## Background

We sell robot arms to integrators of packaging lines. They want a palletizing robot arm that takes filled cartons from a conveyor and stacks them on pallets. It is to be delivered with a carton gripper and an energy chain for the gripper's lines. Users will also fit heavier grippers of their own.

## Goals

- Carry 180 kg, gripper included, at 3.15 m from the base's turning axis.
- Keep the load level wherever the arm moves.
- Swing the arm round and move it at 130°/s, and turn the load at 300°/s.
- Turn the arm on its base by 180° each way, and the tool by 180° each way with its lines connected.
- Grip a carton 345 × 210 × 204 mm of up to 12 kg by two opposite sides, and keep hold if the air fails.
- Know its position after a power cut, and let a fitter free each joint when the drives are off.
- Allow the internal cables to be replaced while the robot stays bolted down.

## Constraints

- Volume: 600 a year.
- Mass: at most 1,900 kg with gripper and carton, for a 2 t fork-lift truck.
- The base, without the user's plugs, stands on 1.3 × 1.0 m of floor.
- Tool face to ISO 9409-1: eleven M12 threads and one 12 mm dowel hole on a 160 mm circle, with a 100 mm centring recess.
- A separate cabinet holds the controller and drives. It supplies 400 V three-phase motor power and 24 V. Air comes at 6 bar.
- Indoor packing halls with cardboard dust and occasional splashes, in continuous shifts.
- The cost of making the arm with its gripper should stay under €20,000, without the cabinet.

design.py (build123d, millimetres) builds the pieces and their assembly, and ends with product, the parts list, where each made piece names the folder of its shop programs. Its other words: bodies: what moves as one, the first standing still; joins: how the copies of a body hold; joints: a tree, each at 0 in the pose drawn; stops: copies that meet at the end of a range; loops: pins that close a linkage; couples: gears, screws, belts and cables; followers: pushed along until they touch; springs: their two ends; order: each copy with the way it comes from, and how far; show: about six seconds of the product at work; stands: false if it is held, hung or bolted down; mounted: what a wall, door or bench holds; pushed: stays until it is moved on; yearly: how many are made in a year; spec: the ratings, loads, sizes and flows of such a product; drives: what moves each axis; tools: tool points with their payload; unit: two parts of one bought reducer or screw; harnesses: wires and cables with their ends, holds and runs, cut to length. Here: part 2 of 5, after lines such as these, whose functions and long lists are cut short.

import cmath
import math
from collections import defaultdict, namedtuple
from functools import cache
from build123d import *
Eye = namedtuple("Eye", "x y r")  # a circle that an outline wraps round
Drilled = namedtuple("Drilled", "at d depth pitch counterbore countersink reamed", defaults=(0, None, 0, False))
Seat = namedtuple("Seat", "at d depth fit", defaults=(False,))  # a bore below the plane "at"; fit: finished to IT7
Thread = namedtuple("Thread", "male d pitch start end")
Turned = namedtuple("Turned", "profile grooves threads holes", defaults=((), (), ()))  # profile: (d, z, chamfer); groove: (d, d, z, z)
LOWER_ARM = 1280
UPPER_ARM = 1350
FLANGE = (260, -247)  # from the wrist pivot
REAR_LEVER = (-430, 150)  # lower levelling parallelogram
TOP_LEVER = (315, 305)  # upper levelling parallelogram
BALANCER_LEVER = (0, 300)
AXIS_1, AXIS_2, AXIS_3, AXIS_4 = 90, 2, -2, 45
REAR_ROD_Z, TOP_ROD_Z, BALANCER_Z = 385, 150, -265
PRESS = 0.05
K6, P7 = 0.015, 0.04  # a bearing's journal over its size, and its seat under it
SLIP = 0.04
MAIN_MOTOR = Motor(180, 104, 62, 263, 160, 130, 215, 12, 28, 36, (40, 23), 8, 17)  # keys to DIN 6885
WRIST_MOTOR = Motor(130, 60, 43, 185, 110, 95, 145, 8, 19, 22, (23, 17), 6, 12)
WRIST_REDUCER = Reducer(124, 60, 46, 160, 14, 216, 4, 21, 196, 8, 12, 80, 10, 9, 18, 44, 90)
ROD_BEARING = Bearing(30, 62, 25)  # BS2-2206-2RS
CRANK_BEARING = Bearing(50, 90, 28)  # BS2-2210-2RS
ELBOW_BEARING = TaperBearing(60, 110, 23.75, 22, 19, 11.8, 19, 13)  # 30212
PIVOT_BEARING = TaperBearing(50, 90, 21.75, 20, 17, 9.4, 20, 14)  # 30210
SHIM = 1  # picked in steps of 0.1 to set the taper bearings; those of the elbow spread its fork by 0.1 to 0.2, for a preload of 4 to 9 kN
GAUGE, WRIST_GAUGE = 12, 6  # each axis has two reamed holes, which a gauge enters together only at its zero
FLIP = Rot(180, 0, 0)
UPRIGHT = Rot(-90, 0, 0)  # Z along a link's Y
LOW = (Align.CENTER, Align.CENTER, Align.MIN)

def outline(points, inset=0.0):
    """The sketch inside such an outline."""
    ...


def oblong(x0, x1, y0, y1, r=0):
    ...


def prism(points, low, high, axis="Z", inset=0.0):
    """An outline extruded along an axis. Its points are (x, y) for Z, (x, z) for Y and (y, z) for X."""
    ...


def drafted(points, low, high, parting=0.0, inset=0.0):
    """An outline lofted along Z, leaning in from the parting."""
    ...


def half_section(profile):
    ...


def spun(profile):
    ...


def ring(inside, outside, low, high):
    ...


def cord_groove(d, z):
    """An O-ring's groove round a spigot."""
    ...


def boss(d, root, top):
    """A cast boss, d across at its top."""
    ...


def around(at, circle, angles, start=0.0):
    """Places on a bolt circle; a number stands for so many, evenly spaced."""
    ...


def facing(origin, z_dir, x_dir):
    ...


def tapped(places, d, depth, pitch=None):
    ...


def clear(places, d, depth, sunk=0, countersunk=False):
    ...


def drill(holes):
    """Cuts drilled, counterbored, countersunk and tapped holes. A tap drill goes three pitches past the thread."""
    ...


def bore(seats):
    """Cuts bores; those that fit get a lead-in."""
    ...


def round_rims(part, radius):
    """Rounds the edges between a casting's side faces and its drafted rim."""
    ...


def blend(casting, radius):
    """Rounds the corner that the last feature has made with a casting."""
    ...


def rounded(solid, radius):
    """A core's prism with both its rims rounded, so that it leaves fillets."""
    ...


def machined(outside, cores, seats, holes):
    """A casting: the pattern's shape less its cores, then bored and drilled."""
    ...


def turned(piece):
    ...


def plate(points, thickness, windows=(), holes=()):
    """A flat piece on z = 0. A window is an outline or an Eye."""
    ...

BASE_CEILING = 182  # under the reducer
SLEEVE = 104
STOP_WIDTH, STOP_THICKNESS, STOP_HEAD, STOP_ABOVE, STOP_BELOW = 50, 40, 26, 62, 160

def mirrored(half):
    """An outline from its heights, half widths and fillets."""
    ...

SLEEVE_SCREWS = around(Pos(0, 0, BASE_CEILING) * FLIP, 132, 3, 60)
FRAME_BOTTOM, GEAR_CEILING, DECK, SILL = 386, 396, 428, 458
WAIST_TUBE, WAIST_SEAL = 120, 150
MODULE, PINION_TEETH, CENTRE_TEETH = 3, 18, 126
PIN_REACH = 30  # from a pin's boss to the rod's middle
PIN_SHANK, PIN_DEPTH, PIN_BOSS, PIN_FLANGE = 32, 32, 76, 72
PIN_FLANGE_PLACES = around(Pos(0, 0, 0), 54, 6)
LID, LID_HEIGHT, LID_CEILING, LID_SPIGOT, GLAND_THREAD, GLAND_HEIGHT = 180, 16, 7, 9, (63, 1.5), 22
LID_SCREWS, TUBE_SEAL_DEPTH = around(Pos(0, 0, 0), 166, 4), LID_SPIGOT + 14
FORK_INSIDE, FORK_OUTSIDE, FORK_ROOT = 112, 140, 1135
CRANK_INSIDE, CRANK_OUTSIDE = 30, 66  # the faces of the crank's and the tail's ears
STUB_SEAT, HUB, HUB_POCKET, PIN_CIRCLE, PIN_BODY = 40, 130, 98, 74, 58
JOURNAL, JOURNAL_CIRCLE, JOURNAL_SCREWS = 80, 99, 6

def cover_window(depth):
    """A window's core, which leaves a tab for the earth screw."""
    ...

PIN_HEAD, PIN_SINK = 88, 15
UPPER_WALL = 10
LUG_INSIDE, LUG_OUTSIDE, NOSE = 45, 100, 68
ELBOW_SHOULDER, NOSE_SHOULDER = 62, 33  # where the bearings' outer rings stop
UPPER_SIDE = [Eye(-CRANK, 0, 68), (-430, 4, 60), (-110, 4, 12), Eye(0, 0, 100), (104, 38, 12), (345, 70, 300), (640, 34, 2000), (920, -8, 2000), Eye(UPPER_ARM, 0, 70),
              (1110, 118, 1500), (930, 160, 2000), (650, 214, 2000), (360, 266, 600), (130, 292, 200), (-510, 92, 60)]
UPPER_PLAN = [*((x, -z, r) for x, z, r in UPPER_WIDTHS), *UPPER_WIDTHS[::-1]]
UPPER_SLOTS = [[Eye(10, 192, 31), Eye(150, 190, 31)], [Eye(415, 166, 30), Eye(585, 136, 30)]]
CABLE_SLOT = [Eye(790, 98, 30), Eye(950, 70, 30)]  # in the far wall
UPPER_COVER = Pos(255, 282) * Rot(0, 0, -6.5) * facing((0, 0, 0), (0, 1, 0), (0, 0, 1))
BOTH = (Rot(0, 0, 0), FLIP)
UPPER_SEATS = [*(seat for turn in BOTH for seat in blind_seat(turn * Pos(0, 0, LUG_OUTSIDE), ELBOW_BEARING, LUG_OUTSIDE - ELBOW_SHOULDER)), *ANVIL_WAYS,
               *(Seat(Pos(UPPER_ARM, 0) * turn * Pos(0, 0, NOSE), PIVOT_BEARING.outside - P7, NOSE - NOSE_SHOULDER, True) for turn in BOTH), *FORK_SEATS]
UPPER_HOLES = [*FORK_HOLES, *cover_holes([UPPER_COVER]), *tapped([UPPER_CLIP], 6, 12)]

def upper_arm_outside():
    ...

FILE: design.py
@cache
def upper_arm_cores():
    with BuildPart() as room:
        add(prism(UPPER_SIDE, -110, 110, inset=UPPER_WALL + 1))
        add(prism(UPPER_PLAN, -150, 350, "Y", UPPER_WALL), mode=Mode.INTERSECT)
        round_rims(room, 3.5)
        add(prism(oblong(-365, UPPER_ARM, -150, 350), -110, 110), mode=Mode.INTERSECT)
        add([ring(0, 212, -110, 110), Pos(UPPER_ARM, 0) * ring(0, 136, -110, 110)], mode=Mode.SUBTRACT)
        add([prism(slot, low, low + 60, inset=-UPPER_WALL) for slot in UPPER_SLOTS for low in (-110, 50)], mode=Mode.SUBTRACT)  # lips round the slots
        add(rounded(prism(oblong(-112, 112, -150, 120, 10), -LUG_INSIDE, LUG_INSIDE), 8))
        add([*(prism(slot, -140, 140) for slot in UPPER_SLOTS), prism(CABLE_SLOT, -120, 0), UPPER_COVER * cover_window(30)])
    tail = rounded(prism(oblong(-650, -378, -120, 190), -CRANK_INSIDE, CRANK_INSIDE), 8)
    return [room.part, tail, Pos(UPPER_ARM, 0) * ring(0, PIVOT_BEARING.outside - 12, -110, 110)]


def make_upper_arm():
    return machined(upper_arm_outside(), upper_arm_cores(), UPPER_SEATS, UPPER_HOLES)


# ---------------------------------------------------------------- rocker: origin at the elbow
ROCKER_INSIDE = TOP_ROD_Z + PIN_REACH
ROCKER_HUB, HUB_FROM, HUB_TO, ROCKER_BOSS = 122, 205, 345, 84
ROCKER_SHOULDERS = (243, 285)
ROCKER_SIDE = [Eye(0, 0, 58), (297, 237, 40), Eye(*TOP_LEVER, 50), (229, 326, 80), Eye(*REAR_LEVER, 54)]
ROCKER_FACE = [(420, 228), (30, 228, 20), (-215, 332, 20), (-540, 332)]  # its outer face in plan
ROCKER_PINS = [Pos(*TOP_LEVER, ROCKER_INSIDE) * FLIP, Pos(*REAR_LEVER, REAR_ROD_Z - PIN_REACH)]
ROCKER_SEATS = [Seat(Pos(0, 0, HUB_FROM) * FLIP, PIVOT_BEARING.outside - P7, ROCKER_SHOULDERS[0] - HUB_FROM, True),
                Seat(Pos(0, 0, HUB_TO), PIVOT_BEARING.outside - P7, HUB_TO - ROCKER_SHOULDERS[1], True), *(Seat(at, PIN_SHANK, PIN_DEPTH + 2, True) for at in ROCKER_PINS)]
ROCKER_HOLES = tapped([at * place for at in ROCKER_PINS for place in PIN_FLANGE_PLACES], 6, 14)


def under_rocker(depth):
    """All that lies more than depth below the rocker's outer face."""
    return prism([(-540, 140), (420, 140), *((p[0], p[1] - depth, *p[2:]) for p in ROCKER_FACE)], -120, 420, "Y")


@cache
def rocker_outside():
    with BuildPart() as rocker:
        add(drafted(ROCKER_SIDE, ROCKER_INSIDE, HUB_TO, ROCKER_INSIDE))
        add(under_rocker(0), mode=Mode.INTERSECT)
        add([boss(ROCKER_HUB, ROCKER_INSIDE, HUB_TO), ROCKER_PINS[1] * boss(ROCKER_BOSS, -30, 0)])
    return rocker.part


@cache
def rocker_cores():
    with BuildPart() as core:
        add(under_rocker(18) & prism(ROCKER_SIDE, 140, HUB_TO, inset=24))  # pocket in the inner face
        add([Pos(eye.x, eye.y) * ring(0, 2 * eye.r + 8, 130, HUB_TO) for eye in ROCKER_SIDE if isinstance(eye, Eye)], mode=Mode.SUBTRACT)
        add(under_rocker(48) & prism(ROCKER_SIDE, 140, HUB_TO, inset=-25))
        add([ring(0, ROCKER_HUB + 16, 140, HUB_FROM), ROCKER_PINS[1] * boss(64, -80, -PIN_DEPTH - 10)])
        add(ring(0, PIVOT_BEARING.outside - 12, 140, HUB_TO + 30))
    return [core.part]


def make_rocker():
    return machined(rocker_outside(), rocker_cores(), ROCKER_SEATS, ROCKER_HOLES)


# ---------------------------------------------------------------- wrist housing: origin at its pivot
WRIST_OUTSIDE, WRIST_INSIDE, WRIST_EAR, WRIST_DRUM = 120, 100, 78, 238
WRIST_SLEEVE, WRIST_CEILING, MOTOR_4_FACE, FAR_PLATE_INSIDE = 65, 27, 167, -86
FLANGE_HEIGHT = 34
GAUGE_4_ANGLE = 150
TOOL = Pos(*FLANGE) * UPRIGHT
REDUCER_4 = TOOL * Pos(0, 0, FLANGE_HEIGHT)
MOTOR_4 = REDUCER_4 * Pos(0, 0, WRIST_REDUCER.motor_at) * Rot(0, 0, 90)
WRIST_SEAT = REDUCER_4 * Pos(0, 0, WRIST_REDUCER.flange_to) * FLIP
WRIST_PLUGS = [at * Rot(0, 90, 0) for at in around(REDUCER_4 * Pos(0, 0, 54), WRIST_DRUM, (165, 195))]  # grease in and out
HORN_PIN = Pos(*TOP_LEVER, WRIST_OUTSIDE)
WRIST_KEEL = [Eye(0, 0, 64), (124, -94, 60), (168, -160, 16), (288, -160, 10)]
HORN = [*WRIST_KEEL, (294, -50, 300), (314, 70, 300), (346, 200, 300), Eye(*TOP_LEVER, 47), (92, 22, 16)]
FAR_PLATE = [*WRIST_KEEL, (288, -96, 10), (190, -32, 60)]  # 10 MPa under the rated load, and 45 more as axis 1 starts or stops
CHAIN_SCREWS = [(205, 122), (232, 122)]
SOCKET_PLATE_SCREWS = [(178, -66), (210, -78)]
WRIST_CLIPS = {"far": facing((85, -50, -WRIST_OUTSIDE), (0, 0, -1), (0, -1, 0)), "horn": facing((175, -15, WRIST_INSIDE), (0, 0, -1), (1, 0.4, 0))}
WRIST_SEATS = [*(Seat(turn * Pos(0, 0, WRIST_OUTSIDE), WRIST_SLEEVE, WRIST_OUTSIDE - WRIST_EAR, True) for turn in BOTH), Seat(HORN_PIN, PIN_SHANK, PIN_DEPTH + 2, True),
               Seat(WRIST_SEAT, WRIST_REDUCER.case, 28, True), Seat(MOTOR_4, WRIST_MOTOR.spigot, WRIST_CEILING, True)]
WRIST_HOLES = [*tapped(around(WRIST_SEAT, WRIST_REDUCER.case_circle, WRIST_REDUCER.case_screws), 8, 21), *tapped(around(MOTOR_4, WRIST_MOTOR.circle, 4, 45), 8, 17),
               *tapped([Pos(*p, WRIST_OUTSIDE) for p in CHAIN_SCREWS], 6, 13), *tapped([*WRIST_CLIPS.values(), *(Pos(*p, -WRIST_OUTSIDE) * FLIP for p in SOCKET_PLATE_SCREWS)], 6, 12),
               *tapped(WRIST_PLUGS, 10, 11, 1), *(Drilled(at, 6, 44) for at in WRIST_PLUGS), *tapped([HORN_PIN * place for place in PIN_FLANGE_PLACES], 6, 14),
               Drilled(REDUCER_4 * Rot(0, 0, GAUGE_4_ANGLE) * Pos(WRIST_DRUM / 2, 0, 35) * Rot(0, 90, 0), WRIST_GAUGE, 10, reamed=True)]


def wrist_drum():
    return REDUCER_4 * rounded(ring(0, WRIST_DRUM, WRIST_REDUCER.flange_to, WRIST_REDUCER.motor_at), 8)


def drum_ribs():
    rib = prism([(-6, 0), (6, 0), (6, 8), (-1, 40), (-6, 40)], -4, 4, "Y")
    return [at * rib for at in around(REDUCER_4 * Pos(0, 0, WRIST_REDUCER.flange_to + 9), WRIST_DRUM, range(-45, 46, 30))]


@cache
def wrist_outside():
    with BuildPart() as wrist:
        add(drafted(HORN, 0, WRIST_OUTSIDE))
        add(drafted(FAR_PLATE, -WRIST_OUTSIDE, 0))
        fillet(wrist.edges().group_by(Axis.Z)[0] + wrist.edges().group_by(Axis.Z)[-1], 3)
        add([wrist_drum(), *drum_ribs()])
    return wrist.part


@cache
def wrist_cores():
    with BuildPart() as between:
        add(prism(oblong(-110, 430, -240, 400), FAR_PLATE_INSIDE, WRIST_INSIDE))
        add([turn * boss(104, WRIST_INSIDE + 1, WRIST_EAR) for turn in BOTH], mode=Mode.SUBTRACT)
        blend(between, 6)
        add(wrist_drum(), mode=Mode.SUBTRACT)
        blend(between, 10)
        add(prism([(262, -130), (400, -130), (400, 380), (262, 380), (262, 270, 20), (312, 220, 20), (268, -40, 100)], WRIST_OUTSIDE - PIN_DEPTH - 2, 110), mode=Mode.SUBTRACT)  # the horn's rib
        add(drum_ribs(), mode=Mode.SUBTRACT)
        add(MOTOR_4 * ring(0, MOTOR_4_FACE, 0, 12))
        add(REDUCER_4 * spun([(0, 0), (WRIST_REDUCER.case - 6, 0), (WRIST_REDUCER.case - 6, WRIST_REDUCER.motor_at - WRIST_CEILING, 5), (0, WRIST_REDUCER.motor_at - WRIST_CEILING)]))
    return [between.part]


def make_wrist_housing():
    return machined(wrist_outside(), wrist_cores(), WRIST_SEATS, WRIST_HOLES)


# ---------------------------------------------------------------- rods: box tube with an eye welded to each end
RodSize = namedtuple("RodSize", "bearing eye thickness neck tube_width tube_thickness wall circlip groove bevel")
LEVELLING = RodSize(ROD_BEARING, 92, 37, 76, 50, 30, 3, 2, 65, 0)  # circlip grooves to DIN 472; a fillet weld stands on the ledge round the tube
PARALLEL = RodSize(CRANK_BEARING, 128, 52, 100, 90, 50, 5, 3, 93.5, 5)  # the bevel lets the weld through the wall, onto the spigot
TUBE_SPIGOT, SPIGOT_PLAY = 12, 0.5
BALANCER_STUD = 20
BALANCER_TOP = 62  # from the elbow's axis
LUG_SCREWS = (-30, 30)
SET_SCREW = 6  # M6 x 6; one locks each of the balancer's four threads


def neck_width(rod):
    return rod.tube_width + rod.thickness - rod.tube_thickness


def eye_outline(rod, beyond=0):
    half, end = neck_width(rod) / 2, rod.neck + beyond
    return [Eye(0, 0, rod.eye / 2), (rod.eye / 2, -half, 10), (end, -half, 1), (end, half, 1), (rod.eye / 2, half, 10)]


def tube_outline(rod, inset):
    """The tube's section, so far inside its skin."""
    x, y = rod.tube_width / 2 - inset, rod.tube_thickness / 2 - inset
    return oblong(-x, x, -y, y, 1.5 * rod.wall - inset)


def eye_seats(rod):
    top = Pos(0, 0, rod.thickness / 2)
    return [Seat(top, rod.bearing.outside - 8, rod.thickness), Seat(top, rod.bearing.outside - P7, (rod.thickness + rod.bearing.width) / 2, True)]


def eye_groove(rod):
    return rod.bearing.outside - 2, rod.groove, rod.bearing.width / 2, rod.bearing.width / 2 + rod.circlip + 0.15


def rod_eye(rod, points, holes=()):
    with BuildPart() as eye:
        extrude(outline(points), rod.thickness / 2, both=True)
        bore(eye_seats(rod))
        add(ring(*eye_groove(rod)), mode=Mode.SUBTRACT)
        drill(holes)
    return eye.part


def welded_eye(rod):
    """An eye with the spigot that locates it in its tube."""
    with BuildPart() as eye:
        add(rod_eye(rod, eye_outline(rod, TUBE_SPIGOT)))
        split(bisect_by=Plane.YZ.offset(rod.neck - 2 * rod.bevel), keep=Keep.BOTTOM)
        if rod.bevel:
            flare = Solid.make_loft([Plane.YZ.offset(rod.neck - back) * outline(tube_outline(rod, rod.wall - 1 - back)).outer_wire() for back in (0, 2 * rod.bevel)], ruled=True)
            add(flare & prism(eye_outline(rod, TUBE_SPIGOT), -rod.thickness / 2, rod.thickness / 2))
        extrude(Plane.YZ.offset(rod.neck) * outline(tube_outline(rod, rod.wall + SPIGOT_PLAY)), TUBE_SPIGOT, dir=(1, 0, 0))
    return eye.part


def rod_tube(rod, length):
    with BuildPart() as tube:
        with BuildSketch(Plane.YZ.offset(rod.neck)):
            RectangleRounded(rod.tube_width, rod.tube_thickness, 1.5 * rod.wall)
            RectangleRounded(rod.tube_width - 2 * rod.wall, rod.tube_thickness - 2 * rod.wall, 0.5 * rod.wall, mode=Mode.SUBTRACT)
        extrude(amount=length - 2 * rod.neck)
    return tube.part


LUG_OUTLINE = [Eye(0, 0, LEVELLING.eye / 2), (BALANCER_TOP, -66, 2), (BALANCER_TOP, 66, 2)]
LUG_HOLES = tapped([facing((BALANCER_TOP, y, 0), (1, 0, 0), (0, 1, 0)) for y in LUG_SCREWS], 12, 25)
EYE_LOCK = Pos(LEVELLING.neck - 14, 0, -LEVELLING.thickness / 2) * FLIP
EYE_WALL = (LEVELLING.thickness - BALANCER_STUD) / 2
BALANCER_EYE_HOLES = [*tapped([facing((LEVELLING.neck, 0, 0), (1, 0, 0), (0, 1, 0))], BALANCER_STUD, 28, 1.5), *tapped([EYE_LOCK], 6, EYE_WALL + 1)]


def make_levelling_eye():
    return welded_eye(LEVELLING)


def make_parallel_eye():
    return welded_eye(PARALLEL)


def make_balancer_eye():
    return rod_eye(LEVELLING, eye_outline(LEVELLING), BALANCER_EYE_HOLES)


def make_balancer_lug():
    return rod_eye(LEVELLING, LUG_OUTLINE, LUG_HOLES)


def make_rear_rod():
    return rod_tube(LEVELLING, LOWER_ARM)


def make_top_rod():
    return rod_tube(LEVELLING, UPPER_ARM)


def make_parallel_rod():
    return rod_tube(PARALLEL, LOWER_ARM)


# ---------------------------------------------------------------- pins, journals and caps
def rod_journal(start):
    """The end of a pin that carries a rod's bearing; it stops short, so that the cap clamps the inner ring."""
    end = start + ROD_BEARING.width - 0.2
    return [(ROD_BEARING.bore + K6, start), (ROD_BEARING.bore + K6, end, 1), (0, end)], tapped([Pos(0, 0, end)], 10, 18)


def headed_pin(body, step, journal, length, thread):
    profile = [(0, -length), (journal, -length, 1), (journal, -step), (body, -step, 0.5), (body, 0), (PIN_HEAD, 0, 0.5), (PIN_HEAD, PIN_HEAD_HEIGHT, 0.5), (0, PIN_HEAD_HEIGHT)]
    return Turned(profile, holes=[*clear(around(Pos(0, 0, PIN_HEAD_HEIGHT), PIN_CIRCLE, 3), 6, PIN_HEAD_HEIGHT), *thread])


PIN_HEAD_HEIGHT, CAP_HEIGHT, JOURNAL_FLANGE, JOURNAL_FLANGE_HEIGHT, JOURNAL_NECK = 8, 15, 116, 10, 65
NUT_THREAD, NUT_HEIGHT, SLEEVE_FLANGE = (50, 1.5), 14, 5  # lock nut GUK 10, with a nylon ring
JOURNAL_STEP = ELBOW_SHOULDER + ELBOW_BEARING.width + SHIM - FORK_OUTSIDE
JOURNAL_ROOT = [(0, JOURNAL_STEP - 23), (ELBOW_BEARING.bore + K6, JOURNAL_STEP - 23, 1), (ELBOW_BEARING.bore + K6, JOURNAL_STEP), (JOURNAL - SLIP, JOURNAL_STEP, 2), (JOURNAL - SLIP, 0),
                (JOURNAL_FLANGE, 0, 0.5), (JOURNAL_FLANGE, JOURNAL_FLANGE_HEIGHT, 0.5), (JOURNAL_NECK, JOURNAL_FLANGE_HEIGHT)]
JOURNAL_HOLES = clear(around(Pos(0, 0, JOURNAL_FLANGE_HEIGHT), JOURNAL_CIRCLE, JOURNAL_SCREWS), 8, JOURNAL_FLANGE_HEIGHT)
STUB_FROM = ROCKER_SHOULDERS[0] - PIVOT_BEARING.width - FORK_OUTSIDE
STUB_NUT = ROCKER_SHOULDERS[1] + PIVOT_BEARING.width - FORK_OUTSIDE
STUB_TO = STUB_NUT + NUT_HEIGHT + 3
BALANCER_STEP = -BALANCER_Z - ROD_BEARING.width / 2 - FORK_OUTSIDE
SHAFT_END, WRIST_NUT = 150, WRIST_OUTSIDE + SLEEVE_FLANGE
SHAFT_SEAT = WRIST_NUT - 8  # ground under the bearings and the bushes
SLEEVE_TIGHT, SLEEVE_SEAT = WRIST_SLEEVE + 0.07, WRIST_EAR - WRIST_OUTSIDE  # t6, which stays tight in the warm aluminium ear
SLEEVE_STEP = NOSE_SHOULDER + PIVOT_BEARING.width + SHIM - WRIST_OUTSIDE
PIN_COLLAR, PIN_NECK = PIN_REACH - ROD_BEARING.width / 2, 37
FORK_STEP, FORK_PIN_LENGTH, SPACER_FLOOR = CRANK_OUTSIDE - PIN_SINK - CRANK_BEARING.width / 2, 102, 12
SPACER_LENGTH = CRANK_OUTSIDE - CRANK_BEARING.width / 2

ROD_PIN = Turned([(0, -PIN_DEPTH), (PIN_SHANK + PRESS, -PIN_DEPTH, 1), (PIN_SHANK + PRESS, 0), (PIN_FLANGE, 0, 0.5), (PIN_FLANGE, PIN_HEAD_HEIGHT, 0.5), (PIN_NECK, PIN_HEAD_HEIGHT),
                  (PIN_NECK, PIN_COLLAR, 0.5), *rod_journal(PIN_COLLAR)[0]],
                 holes=[*rod_journal(PIN_COLLAR)[1], *clear([at * Pos(0, 0, PIN_HEAD_HEIGHT) for at in PIN_FLANGE_PLACES], 6, PIN_HEAD_HEIGHT, countersunk=True)])
ROD_CAP = Turned([(11, 0), (38, 0, 0.5), (38, 8), (68, 8, 0.5), (68, CAP_HEIGHT, 2), (22.4, CAP_HEIGHT), (11, CAP_HEIGHT - 5.7)])
# the stub pin is tight in its casting and floats in its bearing; the thread in its head is for the puller
STUB_PIN = headed_pin(PIN_BODY + P7, STUB_SEAT, CRANK_BEARING.bore - SLIP, STUB_SEAT + CRANK_BEARING.width + 4, tapped([Pos(0, 0, PIN_HEAD_HEIGHT)], 16, 24))
# a screw draws the spacer, a cup that slides in the other ear, onto the fork pin and clamps the inner ring between them
FORK_PIN = headed_pin(PIN_BODY - SLIP, FORK_STEP, CRANK_BEARING.bore + K6, FORK_PIN_LENGTH, tapped([Pos(0, 0, -FORK_PIN_LENGTH) * FLIP], 10, 18))
FORK_SPACER = Turned([(CRANK_BEARING.bore + K6 + SLIP, 0, 0.5), (PIN_BODY - SLIP, 0, 0.5), (PIN_BODY - SLIP, SPACER_LENGTH, 0.5), (22.4, SPACER_LENGTH), (11, SPACER_LENGTH - 5.7),
                      (11, SPACER_LENGTH - SPACER_FLOOR), (CRANK_BEARING.bore + K6 + SLIP, SPACER_LENGTH - SPACER_FLOOR)])
ROCKER_JOURNAL = Turned([*JOURNAL_ROOT, (JOURNAL_NECK, STUB_FROM, 1.5), (PIVOT_BEARING.bore + K6, STUB_FROM), (PIVOT_BEARING.bore + K6, STUB_NUT - 6),
                         (PIVOT_BEARING.bore, STUB_NUT - 4), (PIVOT_BEARING.bore, STUB_TO, 1.2), (0, STUB_TO)],
                        threads=[Thread(True, *NUT_THREAD, STUB_TO, STUB_NUT - 2)], holes=JOURNAL_HOLES)
BALANCER_JOURNAL = Turned([*JOURNAL_ROOT, (JOURNAL_NECK, 26), (50, 46), (50, BALANCER_STEP - 18), (PIN_NECK, BALANCER_STEP - 6), (PIN_NECK, BALANCER_STEP, 0.5), *rod_journal(BALANCER_STEP)[0]],
                          holes=JOURNAL_HOLES + rod_journal(BALANCER_STEP)[1])
JOURNAL_COVER = Turned([(JOURNAL_FLANGE - 0.1, 2, 0.5), (124, 2, 0.5), (124, 20), (100, 26), (JOURNAL_NECK + 2, 26), (JOURNAL_NECK + 2, 19), (JOURNAL_FLANGE - 0.1, 19)])
WRIST_SHAFT = Turned([(0, -SHAFT_END), (PIVOT_BEARING.bore, -SHAFT_END, 1.2), (PIVOT_BEARING.bore, -SHAFT_SEAT - 2), (PIVOT_BEARING.bore + K6, -SHAFT_SEAT),
                      (PIVOT_BEARING.bore + K6, SHAFT_SEAT), (PIVOT_BEARING.bore, SHAFT_SEAT + 2), (PIVOT_BEARING.bore, SHAFT_END, 1.2), (0, SHAFT_END)],
                     threads=[Thread(True, *NUT_THREAD, way * SHAFT_END, way * (WRIST_NUT - 4)) for way in (1, -1)])
# The bush is pressed into its ear, seal land first, and that closes its bore onto the shaft
WRIST_BUSH = Turned([(PIVOT_BEARING.bore + SLIP, SLEEVE_STEP, 0.5), (WRIST_SLEEVE - SLIP, SLEEVE_STEP, 1.5), (WRIST_SLEEVE - SLIP, SLEEVE_SEAT - 2), (SLEEVE_TIGHT, SLEEVE_SEAT), (SLEEVE_TIGHT, 0),
                     (82, 0, 0.5), (82, SLEEVE_FLANGE, 0.5), (PIVOT_BEARING.bore + SLIP, SLEEVE_FLANGE, 0.5)])
WRIST_CAP = Turned([(0, 34), (50, 34), (50, 20, 0.5), (86, 20), (86, 0, 0.5), (104, 0, 0.5), (104, 37, 3), (0, 37)], [(48, 52, 30, 34)], [Thread(False, *NUT_THREAD, 20, 30)])
SLEEVE_RIM = 8
CABLE_SLEEVE = Turned([(SLEEVE - 10, -SLEEVE_RIM, 3), (150, -SLEEVE_RIM, 1), (150, 0), (SLEEVE, 0), (SLEEVE, DECK + 4 - BASE_CEILING, 1), (SLEEVE - 10, DECK + 4 - BASE_CEILING, 3)],
                      holes=clear([Pos(0, 0, -SLEEVE_RIM - BASE_CEILING) * at for at in SLEEVE_SCREWS], 6, SLEEVE_RIM))
# Struck at full speed, the stop pin bends by up to 38 degrees under 18.7 kN m, and is then changed. That takes 12.4 kJ without the brake;
# arm, rated load and rotor bring 8.6 kJ, and the drive's peak adds 3 on the way
STOP_PIN = mirrored([(-STOP_BELOW, STOP_WIDTH / 2, 3), (0, STOP_WIDTH / 2, 20), (STOP_ABOVE, STOP_HEAD / 2, 3)])
STOP_PIN_HOLES = [Drilled(Pos(0, 0, STOP_THICKNESS), 10.2, STOP_THICKNESS)]
# the lid turns with the frame and closes the sleeve; its gland grips and seals the harness
LID_CORD = -LID_SPIGOT / 2
CABLE_LID = Turned([(GLAND_THREAD[0], LID_CEILING, 0.5), (WAIST_TUBE + 12, LID_CEILING), (WAIST_TUBE + 12, -LID_SPIGOT, 0.5), (WAIST_SEAL - 0.15, -LID_SPIGOT, 1), (WAIST_SEAL - 0.15, 0),
                    (LID, 0, 0.5), (LID, LID_HEIGHT, 1), (GLAND_THREAD[0], LID_HEIGHT, 0.5)],
                   [cord_groove(WAIST_SEAL, LID_CORD)], [Thread(False, *GLAND_THREAD, LID_HEIGHT, LID_CEILING)], clear([at * Pos(0, 0, LID_HEIGHT) for at in LID_SCREWS], 6, LID_HEIGHT))


def make_stop_pin():
    return plate(STOP_PIN, STOP_THICKNESS, holes=STOP_PIN_HOLES)


def make_cable_lid():
    return turned(CABLE_LID)


def make_rod_pin():
    return turned(ROD_PIN)


def make_rod_cap():
    return turned(ROD_CAP)


def make_stub_pin():
    return turned(STUB_PIN)


def make_fork_pin():
    return turned(FORK_PIN)


def make_fork_spacer():
    return turned(FORK_SPACER)


def make_rocker_journal():
    return turned(ROCKER_JOURNAL)


def make_balancer_journal():
    return turned(BALANCER_JOURNAL)


def make_journal_cover():
    return turned(JOURNAL_COVER)


def make_wrist_shaft():
    return turned(WRIST_SHAFT)


def make_wrist_bush():
    return turned(WRIST_BUSH)


def make_wrist_cap():
    return turned(WRIST_CAP)


def make_cable_sleeve():
    return turned(CABLE_SLEEVE)


# ---------------------------------------------------------------- balancer: Z from the elbow toward the frame
BARREL, BARREL_BORE, BARREL_THREAD = 194, 178, (182, 2)
BARREL_FROM, BARREL_TO, END_SPIGOT = BALANCER_TOP + 8, 720, 16
PISTON_ROD, PISTON_THREAD, PISTON_AT, PISTON_HEIGHT, PISTON_HUB = 60, (36, 2), 88, 14, 60
ROD_SHOULDER, ROD_NECK, ROD_NECK_LENGTH = PISTON_AT + 42, 36, 8
BAND_FROM, BAND_WIDTH = PISTON_AT + 3, 8
SPRING_FROM, SPRING_TO = PISTON_AT + PISTON_HEIGHT, BARREL_TO - END_SPIGOT
Spring = namedtuple("Spring", "outside wire coils free seat")  # seat: how far it stands off piston and foot
# The barrel guides the outer spring. A sleeve on a spigot at each end keeps the other two apart, and its flange centres the outer one.
SPRING_GUIDE, SPRING_GUIDE_LENGTH, SPRING_FLANGE, SPRING_SEAT = (104, 110), 110, 142, 4
# Right, left and right hand. Together 18.5 N/mm: 2.7 kN with the arm upright, 6.8 kN at 68 degrees and 8.5 kN at 85, where their wires see 200, 490 and 610 MPa at most.
SPRINGS = {"Outer spring": Spring(174, 15, 13, 750, 0), "Middle spring": Spring(136, 11.5, 16.5, 742, SPRING_SEAT), "Inner spring": Spring(101, 8.5, 22, 742, SPRING_SEAT)}
GUIDE_BUSH, GUIDE_BOSS, GUIDE_FROM, GUIDE_LENGTH, WIPER = 65, 80, SPRING_TO - 50, 60, 70


def balancer_span(lean):
    return abs(complex(0, LOWER_ARM) * cmath.exp(-1j * math.radians(lean)) - complex(*BALANCER_LEVER))


BALANCER_SPAN = balancer_span(AXIS_2)
ROD_END = round(BALANCER_SPAN) - LEVELLING.neck
ROD_OUT = BALANCER_SPAN - round(BALANCER_SPAN)

BARREL_LOCKS = [Pos(BARREL / 2, 0, z) * Rot(0, 90, 0) for z in (BARREL_FROM + 9, BARREL_TO - 9)]
PISTON_LOCK = Pos(PISTON_HUB / 2, 0, ROD_SHOULDER - 11) * Rot(0, 90, 0)
PISTON_VENTS = [Drilled(at, 8, PISTON_HEIGHT + SPRING_SEAT) for at in around(Pos(0, 0, PISTON_AT) * FLIP, 72, 6, 30)]  # the barrel's air passes through the piston
BORE_FROM, BORE_TO = BARREL_FROM + END_SPIGOT + 4, SPRING_TO - 4
BALANCER_BARREL = Turned([(BARREL_THREAD[0], BARREL_FROM, 0.5), (BARREL, BARREL_FROM, 0.5), (BARREL, BARREL_TO, 0.5), (BARREL_THREAD[0], BARREL_TO, 0.5), (BARREL_THREAD[0], BORE_TO),
                          (BARREL_BORE, BORE_TO), (BARREL_BORE, BORE_FROM), (BARREL_THREAD[0], BORE_FROM)],
                         [(179, 183, BARREL_FROM + END_SPIGOT, BORE_FROM), (179, 183, BORE_TO, SPRING_TO)],
                         [Thread(False, *BARREL_THREAD, BARREL_FROM, BARREL_FROM + END_SPIGOT), Thread(False, *BARREL_THREAD, BARREL_TO, SPRING_TO)], tapped(BARREL_LOCKS, 6, SET_SCREW + 1))
BALANCER_HEAD = Turned([(0, BALANCER_TOP), (BARREL, BALANCER_TOP, 3), (BARREL, BARREL_FROM, 0.5), (BARREL_THREAD[0], BARREL_FROM), (BARREL_THREAD[0], BARREL_FROM + END_SPIGOT, 1.5), (0, BARREL_FROM + END_SPIGOT)],
                       [(179, 183, BARREL_FROM, BARREL_FROM + 4)], [Thread(True, *BARREL_THREAD, BARREL_FROM + END_SPIGOT, BARREL_FROM + 4)],
                       clear([Pos(0, y, BARREL_FROM + END_SPIGOT) for y in LUG_SCREWS], 12, BARREL_FROM + END_SPIGOT - BALANCER_TOP, countersunk=True))
SPRING_SPIGOT = SPRING_GUIDE[0] - 0.3
BALANCER_FOOT = Turned([(GUIDE_BUSH, GUIDE_FROM, 0.8), (GUIDE_BOSS, GUIDE_FROM, 4), (GUIDE_BOSS, SPRING_TO - SPRING_SEAT), (SPRING_SPIGOT, SPRING_TO - SPRING_SEAT, 0.5), (SPRING_SPIGOT, SPRING_TO),
                        (BARREL_THREAD[0], SPRING_TO, 1.5), (BARREL_THREAD[0], BARREL_TO), (BARREL, BARREL_TO, 0.5), (BARREL, BARREL_TO + 8, 3), (WIPER, BARREL_TO + 8, 0.5), (WIPER, BARREL_TO + 1),
                        (PISTON_ROD + 2, BARREL_TO + 1), (PISTON_ROD + 2, GUIDE_FROM + GUIDE_LENGTH), (GUIDE_BUSH, GUIDE_FROM + GUIDE_LENGTH)],
                       [(179, 183, BARREL_TO - 4, BARREL_TO)], [Thread(True, *BARREL_THREAD, SPRING_TO, BARREL_TO - 4)],
                       [Drilled(at, 10, 10) for at in around(Pos(0, 0, BARREL_TO + 8), 140, 2)])  # for a pin spanner
BALANCER_PISTON = Turned([(PISTON_THREAD[0], PISTON_AT, 0.5), (BARREL_BORE - 2, PISTON_AT, 0.5), (BARREL_BORE - 2, SPRING_FROM, 0.5), (SPRING_SPIGOT, SPRING_FROM),
                          (SPRING_SPIGOT, SPRING_FROM + SPRING_SEAT, 0.5), (PISTON_HUB, SPRING_FROM + SPRING_SEAT), (PISTON_HUB, ROD_SHOULDER, 1), (PISTON_THREAD[0], ROD_SHOULDER, 0.5)],
                         [(BARREL_BORE - 6, BARREL_BORE, BAND_FROM, BAND_FROM + BAND_WIDTH)], [Thread(False, *PISTON_THREAD, ROD_SHOULDER, PISTON_AT)], tapped([PISTON_LOCK], 6, 13) + PISTON_VENTS)
SPRING_SLEEVE = Turned([(SPRING_GUIDE[0], 0, 0.5), (SPRING_FLANGE, 0), (SPRING_FLANGE, SPRING_SEAT, 0.5), (SPRING_GUIDE[1], SPRING_SEAT),
                        (SPRING_GUIDE[1], SPRING_GUIDE_LENGTH, 1.2), (SPRING_GUIDE[0], SPRING_GUIDE_LENGTH, 1.2)])
BALANCER_ROD = Turned([(0, PISTON_AT), (PISTON_THREAD[0], PISTON_AT, 1.5), (PISTON_THREAD[0], ROD_SHOULDER), (PISTON_ROD, ROD_SHOULDER, 1), (PISTON_ROD, ROD_END - ROD_NECK_LENGTH, 2),
                       (ROD_NECK, ROD_END - ROD_NECK_LENGTH), (ROD_NECK, ROD_END, 0.5), (BALANCER_STUD, ROD_END), (BALANCER_STUD, ROD_END + 25, 1.2), (0, ROD_END + 25)],
                      [(33, 37, ROD_SHOULDER - 4, ROD_SHOULDER), (17.7, 21, ROD_END, ROD_END + 4)],
                      [Thread(True, *PISTON_THREAD, PISTON_AT - 2, ROD_SHOULDER - 4), Thread(True, BALANCER_STUD, 1.5, ROD_END + 25, ROD_END + 4)])


def make_balancer_barrel():
    return turned(BALANCER_BARREL)


def make_balancer_head():
    return turned(BALANCER_HEAD)


def make_balancer_foot():
    return turned(BALANCER_FOOT)


def make_balancer_piston():
    return turned(BALANCER_PISTON)


def make_balancer_rod():
    return turned(BALANCER_ROD)


def sleeve(inside, outside, length):
    with BuildPart() as part:
        with BuildSketch():
            Circle(outside / 2)
            Circle(inside / 2, mode=Mode.SUBTRACT)
        extrude(amount=length)
    return part.part


def fitted_length(spring):
    return SPRING_TO - SPRING_FROM - 2 * spring.seat - ROD_OUT


def coil(spring):
    return sleeve(spring.outside - 2 * spring.wire, spring.outside, fitted_length(spring))


def make_outer_spring():
    return coil(SPRINGS["Outer spring"])


def make_middle_spring():
    return coil(SPRINGS["Middle spring"])


def make_inner_spring():
    return coil(SPRINGS["Inner spring"])


def make_spring_guide():
    return turned(SPRING_SLEEVE)


# ---------------------------------------------------------------- axis 1 pinion: origin on the motor's face
BACKLASH, TEETH_FROM, TEETH_TO, PINION_SINK = 0.15, -74, -44, 9
PINION_TIP = MODULE * (PINION_TEETH + 2)

PINION = Turned([(15, TEETH_FROM), (PINION_TIP, TEETH_FROM), (PINION_TIP, TEETH_TO), (44, TEETH_TO), (44, -10, 0.5), (MAIN_MOTOR.shaft, -10, 0.8),
                 (MAIN_MOTOR.shaft, -MAIN_MOTOR.shaft_length), (9, -MAIN_MOTOR.shaft_length), (9, TEETH_FROM + PINION_SINK), (15, TEETH_FROM + PINION_SINK)],
                [(MAIN_MOTOR.shaft - 1, 36, -MAIN_MOTOR.shaft_length, 3 - MAIN_MOTOR.shaft_length)])
KEY_PLAY = 0.3


def keyway(motor):
    return prism(oblong(0, motor.key_top + KEY_PLAY, -motor.key / 2, motor.key / 2), -motor.shaft_length, 0)


def involute(teeth):
    """The sketch of a spur gear with a tooth on +X; pressure angle 20 degrees."""
    pitch = MODULE * teeth / 2
    base, root, tip = pitch * math.cos(math.radians(20)), pitch - 1.25 * MODULE, pitch + MODULE
    unrolled = lambda r: math.tan(math.acos(base / r)) - math.acos(base / r)
    half = lambda r: (math.pi * MODULE / 2 - BACKLASH) / (2 * pitch) + unrolled(pitch) - unrolled(max(r, base))
    low, edges = max(base, root), []
    radii = [low + (tip - low) * share for share in (0, 0.1, 0.3, 0.6, 1)]
    for k in range(teeth):
        at = lambda r, side, n=k: Vector(r, 0).rotate(Axis.Z, 360 * n / teeth + side * math.degrees(half(r)))
        for side in (-1, 1):
            edges.append(Edge.make_spline([at(r, side) for r in radii]))
            if root < base:
                edges.append(Edge.make_line(at(root, side), at(base, side)))
        edges += [Edge.make_three_point_arc(at(tip, -1), at(tip, 0), at(tip, 1)), Edge.make_line(at(root, 1), at(root, -1, k + 1))]
    return Face(Wire.combine(edges)[0])


def make_pinion():
    with BuildPart() as pinion:
        revolve(half_section(PINION.profile), Axis.Z)
        add([ring(*PINION.grooves[0]), keyway(MAIN_MOTOR), ring(40, PINION_TIP + 1, TEETH_FROM, TEETH_TO)], mode=Mode.SUBTRACT)
        with BuildSketch(Plane.XY.offset(TEETH_FROM)):
            add(involute(PINION_TEETH))
            Circle(20, mode=Mode.SUBTRACT)
        extrude(amount=TEETH_TO - TEETH_FROM)
    return pinion.part


# ---------------------------------------------------------------- tool side: origin on the flange's face, X forward, Z up
FLANGE_CIRCLE, FLANGE_RECESS, RECESS_DEPTH, DOWEL = 160, 100, 8, 12  # ISO 9409-1-160-11-M12
FLANGE_RIM, FLANGE_SINK = 15, 19
TOOL_PLATE, HUB_FLANGE, BEAM_TOP, BEAM = 10, 16, -56, 12
TOOL_PLATE_TOP = FLANGE_RIM + TOOL_PLATE
FLANGE_SCREWS = around(Pos(0, 0, FLANGE_SINK) * FLIP, WRIST_REDUCER.output_circle, WRIST_REDUCER.output_angles)
TOOL_PLATE_SCREWS = around(Pos(0, 0, 0), 176, 3, 105)
TOOL_DOWEL, *TOOL_THREADS = around(FLIP, FLANGE_CIRCLE, 12, -30)
TOOL_FLANGE = Turned([(0, RECESS_DEPTH), (FLANGE_RECESS, RECESS_DEPTH), (FLANGE_RECESS, 0, 0.8), (200, 0, 1), (200, FLANGE_RIM, 0.5), (WRIST_REDUCER.carrier, FLANGE_RIM),
                      (WRIST_REDUCER.carrier, FLANGE_HEIGHT, 0.8), (WRIST_REDUCER.pilot, FLANGE_HEIGHT, 0.8), (WRIST_REDUCER.pilot, FLANGE_HEIGHT - 7), (0, FLANGE_HEIGHT - 7)],
                     holes=[*tapped(TOOL_THREADS, 12, FLANGE_RIM), *tapped([Pos(0, 0, FLANGE_RIM) * at for at in TOOL_PLATE_SCREWS], 8, FLANGE_RIM),
                            *clear([at * Pos(0, 0, FLANGE_SINK - RECESS_DEPTH) for at in FLANGE_SCREWS], WRIST_REDUCER.output_screw, FLANGE_HEIGHT - RECESS_DEPTH, FLANGE_SINK - RECESS_DEPTH),
                            Drilled(TOOL_DOWEL, DOWEL, FLANGE_RIM, reamed=True), Drilled(Rot(0, 0, GAUGE_4_ANGLE + AXIS_4) * Pos(100, 0, FLANGE_RIM / 2) * Rot(0, 90, 0), WRIST_GAUGE, 10, reamed=True)])
BEAM_SCREWS = around(FLIP, 104, 4, 45)
HUB_DOWEL = DOWEL + 0.1  # the spigot centres the hub, and the dowel only clocks it
HUB_SCREWS = around(Pos(0, 0, -HUB_FLANGE) * FLIP, FLANGE_CIRCLE, 6)
GRIPPER_HUB = Turned([(76, BEAM_TOP, 1), (130, BEAM_TOP, 1), (130, -HUB_FLANGE), (196, -HUB_FLANGE, 1), (196, 0, 0.5), (FLANGE_RECESS - SLIP, 0), (FLANGE_RECESS - SLIP, 5, 0.8), (76, 5, 1)],
                     holes=[*clear(HUB_SCREWS, 12, HUB_FLANGE, countersunk=True), *tapped([Pos(0, 0, BEAM_TOP) * at for at in BEAM_SCREWS], 10, 22),
                            Drilled(TOOL_DOWEL * FLIP, HUB_DOWEL, 11, reamed=True)])  # blind, so that the dowel is captive
CARTON, CARTON_TOP, CARTON_ASIDE = (345, 210, 204), -70, -18
JAW, JAW_WIDTH, PAD, SQUEEZE = 10, 172, 3, 0.3
JAW_FACE = CARTON[0] / 2 + PAD - SQUEEZE
CYLINDER, CYLINDER_BORE, CYLINDER_ROD, CYLINDER_FROM, JAW_TRAVEL = (60, 52, 52), 40, 12, 102, (-7, 23)
CYLINDER_SCREWS = [(CYLINDER_FROM + x, y) for x in (10, 50) for y in (-20, 20)]
JAW_LINE = BEAM_TOP + CYLINDER[2] / 2
RAIL, RAIL_PITCH, CARRIAGE, CARRIAGE_GAP = (110, 20, 17.5), 60, (77.5, 44, 30), 4.6  # profile rail, size 20; two carry the 96 N m of the front jaw
RAILS = [Pos(111, y) for y in (-54, 54)]
CARRIAGE_AT = Pos(-sum(JAW_TRAVEL) / 2, 0)
CARRIAGE_SCREWS = [Pos(x, y) for x in (-18, 18) for y in (-16, 16)]
RAIL_SCREWS = [Pos(x * RAIL_PITCH / 2, 0) * FLIP for x in (-1, 1)]
FLUSH_SCREWS = [*(Pos(*p) * FLIP for p in CYLINDER_SCREWS), *(rail * at for rail in RAILS for at in RAIL_SCREWS)]
SADDLE, SADDLE_LEG, SADDLE_DROP, SADDLE_SCREWS = 8, 13, 11.5, (-12, 12)
SADDLE_FACE, SADDLE_TOP = JAW_FACE - (RAILS[0] * CARRIAGE_AT).position.X, BEAM_TOP + CARRIAGE[2] + SADDLE
SADDLE_SIDE = [(-26, 0, 1), (SADDLE_FACE - SADDLE_LEG, 0, 9), (SADDLE_FACE - SADDLE_LEG, -SADDLE_DROP, 1), (SADDLE_FACE, -SADDLE_DROP, 0.5), (SADDLE_FACE, SADDLE, 0.5), (-26, SADDLE, 1)]
SADDLE_HOLES = [*clear([UPRIGHT * at * Pos(0, 0, SADDLE) for at in CARRIAGE_SCREWS], 5, SADDLE, countersunk=True),
                *tapped([facing((SADDLE_FACE, JAW_LINE + SADDLE - SADDLE_TOP, z), (1, 0, 0), (0, 1, 0)) for z in SADDLE_SCREWS], 8, SADDLE_LEG)]
FRONT_JAW, REAR_JAW = (Rot(0, 0, a) * facing((JAW_FACE, 0, 0), (1, 0, 0), (0, 1, 0)) for a in (0, 180))
JAW_BLOCK = (40, 152)  # it fixes the rear jaw, against which the front one locates the carton
JAW_BLOCK_SCREWS = [Pos(-148, y) * FLIP for y in (-54, -18, 18, 54)]
BEAM_OUTLINE = oblong(-166, 166, -80, 80, 8)
BEAM_HOLES = [*clear(BEAM_SCREWS, 10, BEAM, countersunk=True), *clear(FLUSH_SCREWS, 6, BEAM, countersunk=True), *clear(JAW_BLOCK_SCREWS, 8, BEAM, countersunk=True)]
JAW_OUTLINE = [(x, y, r) for y, x, r in mirrored([(CARTON_TOP - CARTON[2], JAW_WIDTH / 2, 4), (CARTON_TOP + 4, JAW_WIDTH / 2, 4), (CARTON_TOP + 4, 78, 3), (SADDLE_TOP, 78, 6)])[::-1]]
PAD_OUTLINE = oblong(-JAW_WIDTH / 2, JAW_WIDTH / 2, CARTON_TOP - CARTON[2], CARTON_TOP, 4)
JAW_SCREWS = [Pos(rail.position.Y + y, JAW_LINE, JAW) for rail in RAILS for y in SADDLE_SCREWS]
PISTON_SCREW = Pos(0, JAW_LINE, JAW)
JAW_HOLES = [*clear(JAW_SCREWS, 8, JAW, countersunk=True), *clear([PISTON_SCREW], 8, JAW)]
JAW_BLOCK_HOLES = tapped([*(REAR_JAW * at * Pos(0, 0, -JAW) for at in JAW_SCREWS), *(Pos(0, 0, BEAM_TOP) * at for at in JAW_BLOCK_SCREWS)], 8, 23)
BLOCK, BLOCK_HEIGHT, BLOCK_FOOT, GUIDE_TUBE = Pos(-8, -212, TOOL_PLATE_TOP), 42, 14, 30  # the guide is spare, for a tool with more hoses
BLOCK_SCREWS = [(-22, -10), (-22, 10), (22, 0)]
VALVE, VALVE_SIZE, VALVE_SCREWS = Pos(62, 142, FLANGE_RIM) * FLIP, (64, 44, 26), [(-18, 0), (18, 0)]
TOOL_CLIP = facing((-168, 0, TOOL_PLATE_TOP), (0, 0, 1), (1, 0, 0))
SHOE_RADII, SHOE, SHOE_ARC = (200, 234), 15, (-80, -35)
SHOE_AT = TOOL_PLATE_TOP + BLOCK_FOOT
SHOE_SCREWS = around(Pos(0, 0, 0), sum(SHOE_RADII), (-77, -72))
CHAIN_FOOT_SCREWS = around(Pos(0, 0, 0), sum(SHOE_RADII), (-66, -62))
TOOL_PLATE_OUTLINE = [(-40, -234, 8), (26, -234, 8), Eye(0, 0, 124), (102, 168, 10), (22, 168, 10), Eye(-166, 0, 26)]
TOOL_PLATE_WINDOWS = [Eye(0, 0, WRIST_REDUCER.carrier / 2 + 0.5)]
TOOL_PLATE_HOLES = [*clear([Pos(0, 0, TOOL_PLATE) * at for at in TOOL_PLATE_SCREWS], 8, TOOL_PLATE, countersunk=True),
                    *clear([Pos(0, 0, -FLANGE_RIM) * BLOCK * Pos(*p) for p in BLOCK_SCREWS], 6, TOOL_PLATE),
                    *tapped([Pos(0, 0, -FLANGE_RIM) * at for at in (TOOL_CLIP, *(VALVE * Pos(*p) for p in VALVE_SCREWS))], 6, TOOL_PLATE)]
SHOE_HOLES = [*clear([at * Pos(0, 0, SHOE) for at in SHOE_SCREWS], 6, SHOE, countersunk=True), *clear([at * Pos(0, 0, SHOE) for at in CHAIN_FOOT_SCREWS], 6, SHOE)]
BLOCK_SIDE = [(-30, 0, 1), (86, 0, 1), (86, BLOCK_FOOT, 1), (30, BLOCK_FOOT, 9), (30, BLOCK_HEIGHT, 8), (-30, BLOCK_HEIGHT, 8)]  # in side view, like the links
BLOCK_WIDTH = 40
BLOCK_SEATS = [Seat(Pos(0, BLOCK_HEIGHT / 2, BLOCK_WIDTH / 2), GUIDE_TUBE, BLOCK_WIDTH, True)]
BLOCK_HOLES = [*tapped([UPRIGHT * Pos(*p) * FLIP for p in BLOCK_SCREWS], 6, 13),
               *tapped([UPRIGHT * BLOCK.inverse() * at * Pos(0, 0, SHOE_AT) for at in SHOE_SCREWS], 6, BLOCK_FOOT)]
HOSE_GUIDE = Turned([(23, -BLOCK_WIDTH / 2, 1), (GUIDE_TUBE + PRESS, -BLOCK_WIDTH / 2, 1), (GUIDE_TUBE + PRESS, BLOCK_WIDTH / 2), (36, BLOCK_WIDTH / 2, 0.5), (36, 36, 1), (23, 36, 1)])


def make_tool_flange():
    return turned(TOOL_FLANGE)


def make_gripper_hub():
    return turned(GRIPPER_HUB)


def make_gripper_beam():
    return plate(BEAM_OUTLINE, BEAM, holes=BEAM_HOLES)


def make_jaw():
    return plate(JAW_OUTLINE, JAW, holes=JAW_HOLES)


def make_jaw_saddle():
    return machined(prism(SADDLE_SIDE, -CARRIAGE[1] / 2, CARRIAGE[1] / 2), [], [], SADDLE_HOLES)


def make_jaw_block():
    side, length = JAW_BLOCK
    with BuildPart() as block:
        with Locations((side / 2 - JAW_FACE, 0, BEAM_TOP)):
            Box(side, length, side, align=LOW)
        drill(JAW_BLOCK_HOLES)
    return block.part


def make_jaw_pad():
    return plate(PAD_OUTLINE, PAD)


def make_tool_plate():
    return plate(TOOL_PLATE_OUTLINE, TOOL_PLATE, TOOL_PLATE_WINDOWS, TOOL_PLATE_HOLES)


def make_shoe_block():
    return machined(prism(BLOCK_SIDE, -BLOCK_WIDTH / 2, BLOCK_WIDTH / 2), [], BLOCK_SEATS, BLOCK_HOLES)


def make_hose_guide():
    return turned(HOSE_GUIDE)


def make_chain_shoe():
    with BuildPart() as shoe:
        with BuildSketch(Plane.XZ.rotated((0, 0, SHOE_ARC[0]))):
            with Locations((SHOE_RADII[0], 0)):
                Rectangle(SHOE_RADII[1] - SHOE_RADII[0], SHOE, align=Align.MIN)
        revolve(axis=Axis.Z, revolution_arc=SHOE_ARC[1] - SHOE_ARC[0])
        drill(SHOE_HOLES)
    return shoe.part


# ---------------------------------------------------------------- energy chain: all its hinges point at one place on axis 4
CHAIN_CENTRE, CHAIN_OUTSIDE, CHAIN_INSIDE, CHAIN_PITCH, CHAIN_HEIGHT, CHAIN_PLATE = 210, 257, 195, 18.8, 70, 7
CHAIN_START = (-56, -27, 0)  # the first hinge: longitude, latitude, heading
CHAIN_LIMITS, SHOE_LIMITS = (-16, 56), (-11, 20)  # of a free hinge, and of the first, whose link lies on the shoe
CHAIN_ROLL = {0: (-9, -11, -10, 12, 44, 54, 31, -1, -1, -1, -1, -3, -4),
              45: (-9, -13, 14, 50, 53, 35, -1, -5, -9, -1, -1, -3, -4),
              90: (-8, 15, 51, 53, 36, 0, -5, -9, -12, -1, -1, -3, -4)}
CHAIN_BENDS = CHAIN_ROLL[0]
CHAIN_HINGES, CHAIN_LINKS = [], [Pos(0, 0, CHAIN_CENTRE) * Rot(0, 0, CHAIN_START[0]) * Rot(0, 90 - CHAIN_START[1], 0) * Rot(0, 0, 90 + CHAIN_START[2]) * Rot(0, -CHAIN_PITCH / 2, 0)]
for bend in CHAIN_BENDS:
    CHAIN_HINGES.append(CHAIN_LINKS[-1] * Rot(0, CHAIN_PITCH / 2, 0))
    CHAIN_LINKS.append(CHAIN_HINGES[-1] * Rot(0, 0, bend) * Rot(0, CHAIN_PITCH / 2, 0))
SHEET, BEND_RADIUS = 4, 5
STRAP_FRONT, STRAP_HOOK, STRAP_Y = 358, 40, (148, 198)
STRAP_OUTLINE = [(188, 106, 4), (250, 106, 4), (270, STRAP_Y[0], 10), (STRAP_FRONT - SHEET - BEND_RADIUS, STRAP_Y[0]), (STRAP_FRONT - SHEET - BEND_RADIUS, STRAP_Y[1]), (170, STRAP_Y[1], 4), (170, 140, 10)]
TRUNK = 23  # the whole harness, across
BRACKET_AT, BRACKET_HEIGHT, BRACKET_SCREW = -TRUNK / 2 - 3, 34, (-TRUNK / 2 - 10, 22)
BRACKET_FOOT = [(-66, -152, 5), (BRACKET_AT - SHEET - BEND_RADIUS, -152), (BRACKET_AT - SHEET - BEND_RADIUS, -82), (-66, -82, 5)]
BRACKET_ARM = [(-152, SHEET + BEND_RADIUS), (-82, SHEET + BEND_RADIUS), (-82, 12), (-10, 12, 3), (-10, BRACKET_HEIGHT, 3), (-152, BRACKET_HEIGHT, 3)]
TRUNK_CLIP = facing((BRACKET_AT, *BRACKET_SCREW), (1, 0, 0), (0, -1, 0))


def shell(low, high):
    return Rot(90, 0, 0) * Rot(0, 0, -90) * (Solid.make_sphere(high) - Solid.make_sphere(low))


def link_zone(points, low, high):
    """An outline on a link's outer face, carried toward the chain's centre and cut to the shell between two radii."""
    sections = [Wire.make_polygon([(x * z / CHAIN_OUTSIDE, y * z / CHAIN_OUTSIDE, z) for x, y in points]) for z in (170, 270)]
    return Solid.make_loft(sections, ruled=True) & shell(low, high)


def chain_body(hinges, outer):
    """A link, Z outward and Y toward the inside of the bend. An outer link's ears snap over the pins of an inner link's."""
    half = CHAIN_HEIGHT / 2
    side = [(-34, -half), (34, -half), (40, 0), (21.5, half), (-21.5, half), (-40, 0)]
    with BuildPart() as link:
        for low, outward in ((CHAIN_INSIDE, -1), (CHAIN_OUTSIDE - CHAIN_PLATE, 1)):
            high, middle, ear = low + CHAIN_PLATE, low + CHAIN_PLATE / 2, 0.16 * low
            kept, free = ((middle + 0.1, high), (low - 1, middle + 0.1)) if outer == (outward > 0) else ((low, middle - 0.1), (middle - 0.1, high + 1))
            add(link_zone(side, low, high))
            for way in hinges:
                hinge = Rot(0, way * CHAIN_PITCH / 2, 0)
                add(hinge * ring(0, ear + 1, low - 5, high + 5) & shell(*free), mode=Mode.SUBTRACT)
                add(hinge * ring(0, ear, low - 5, high + 5) & shell(*kept))
                if outer:
                    add(hinge * ring(0, 12.3, low - 1, high + 1), mode=Mode.SUBTRACT)
                else:
                    add(hinge * ring(0, 12, middle - outward, middle + 3 * outward))
        for y in (-half + 1, half - 5):  # crossbars
            add(link_zone([p[:2] for p in oblong(-18, 18, y, y + 4)], CHAIN_INSIDE + 2, CHAIN_OUTSIDE - 2))
        add([prism(oblong(-8, 8, y - 4, y + 4), CHAIN_OUTSIDE - 2.5, CHAIN_OUTSIDE) for y in (-12, 12)], mode=Mode.SUBTRACT)  # pockets in the outer face
        with BuildSketch(Plane.YZ):  # the shelf, with an eye for the lines
            with Locations((0, (CHAIN_INSIDE + CHAIN_OUTSIDE) / 2)):
                Rectangle(4, CHAIN_OUTSIDE - CHAIN_INSIDE - 6)
                Circle(9)
                Circle(6, mode=Mode.SUBTRACT)
        extrude(amount=3, both=True)
    return link.part


def make_outer_chain_link():
    return chain_body((-1, 1), outer=True)


def make_inner_chain_link():
    return chain_body((-1, 1), outer=False)


CHAIN_FOOT_HOLES = tapped([at * Pos(0, 0, SHOE_AT + SHOE) * FLIP for at in CHAIN_FOOT_SCREWS], 6, 16.5)


def make_chain_moving_end():
    with BuildPart() as end:
        add(CHAIN_LINKS[0] * chain_body([1], outer=True))
        add(Rot(0, 0, -64) * prism(oblong(206, 228, -16, 16, 3), SHOE_AT + SHOE, 100) - Pos(0, 0, CHAIN_CENTRE) * Solid.make_sphere(CHAIN_OUTSIDE - 2))
        drill(CHAIN_FOOT_HOLES)
    return end.part


def make_chain_fixed_end():
    face = WRIST_OUTSIDE + SHEET
    with BuildPart() as end:
        add(TOOL * CHAIN_LINKS[-1] * chain_body([-1], outer=False))
        add(prism(oblong(192, 245, 46, 134, 5), face, face + 6))
        add(prism(oblong(200, 224, 48, 60), face, 200) & TOOL * Pos(0, 0, CHAIN_CENTRE) * Solid.make_sphere(CHAIN_INSIDE + 2))
        drill(clear([Pos(*p, face + 6) for p in CHAIN_SCREWS], 6, 6))
    return end.part


def quarter_bend(at, width):
    """The bend between two legs of sheet: round at's Z, from its X to its Y."""
    return at * Solid.revolve(half_section([(2 * BEND_RADIUS, 0), (2 * (BEND_RADIUS + SHEET), 0), (2 * (BEND_RADIUS + SHEET), width), (2 * BEND_RADIUS, width)]), 90, Axis.Z)


def make_chain_strap():
    with BuildPart() as strap:
        add(plate(STRAP_OUTLINE, SHEET, [Eye(*p, 3.3) for p in CHAIN_SCREWS]))
        add(quarter_bend(facing((STRAP_FRONT - SHEET - BEND_RADIUS, STRAP_Y[1], -BEND_RADIUS), (0, -1, 0), (1, 0, 0)), STRAP_Y[1] - STRAP_Y[0]))
        add(prism(oblong(STRAP_FRONT - SHEET, STRAP_FRONT, *STRAP_Y), SHEET - STRAP_HOOK, -BEND_RADIUS))
    return strap.part
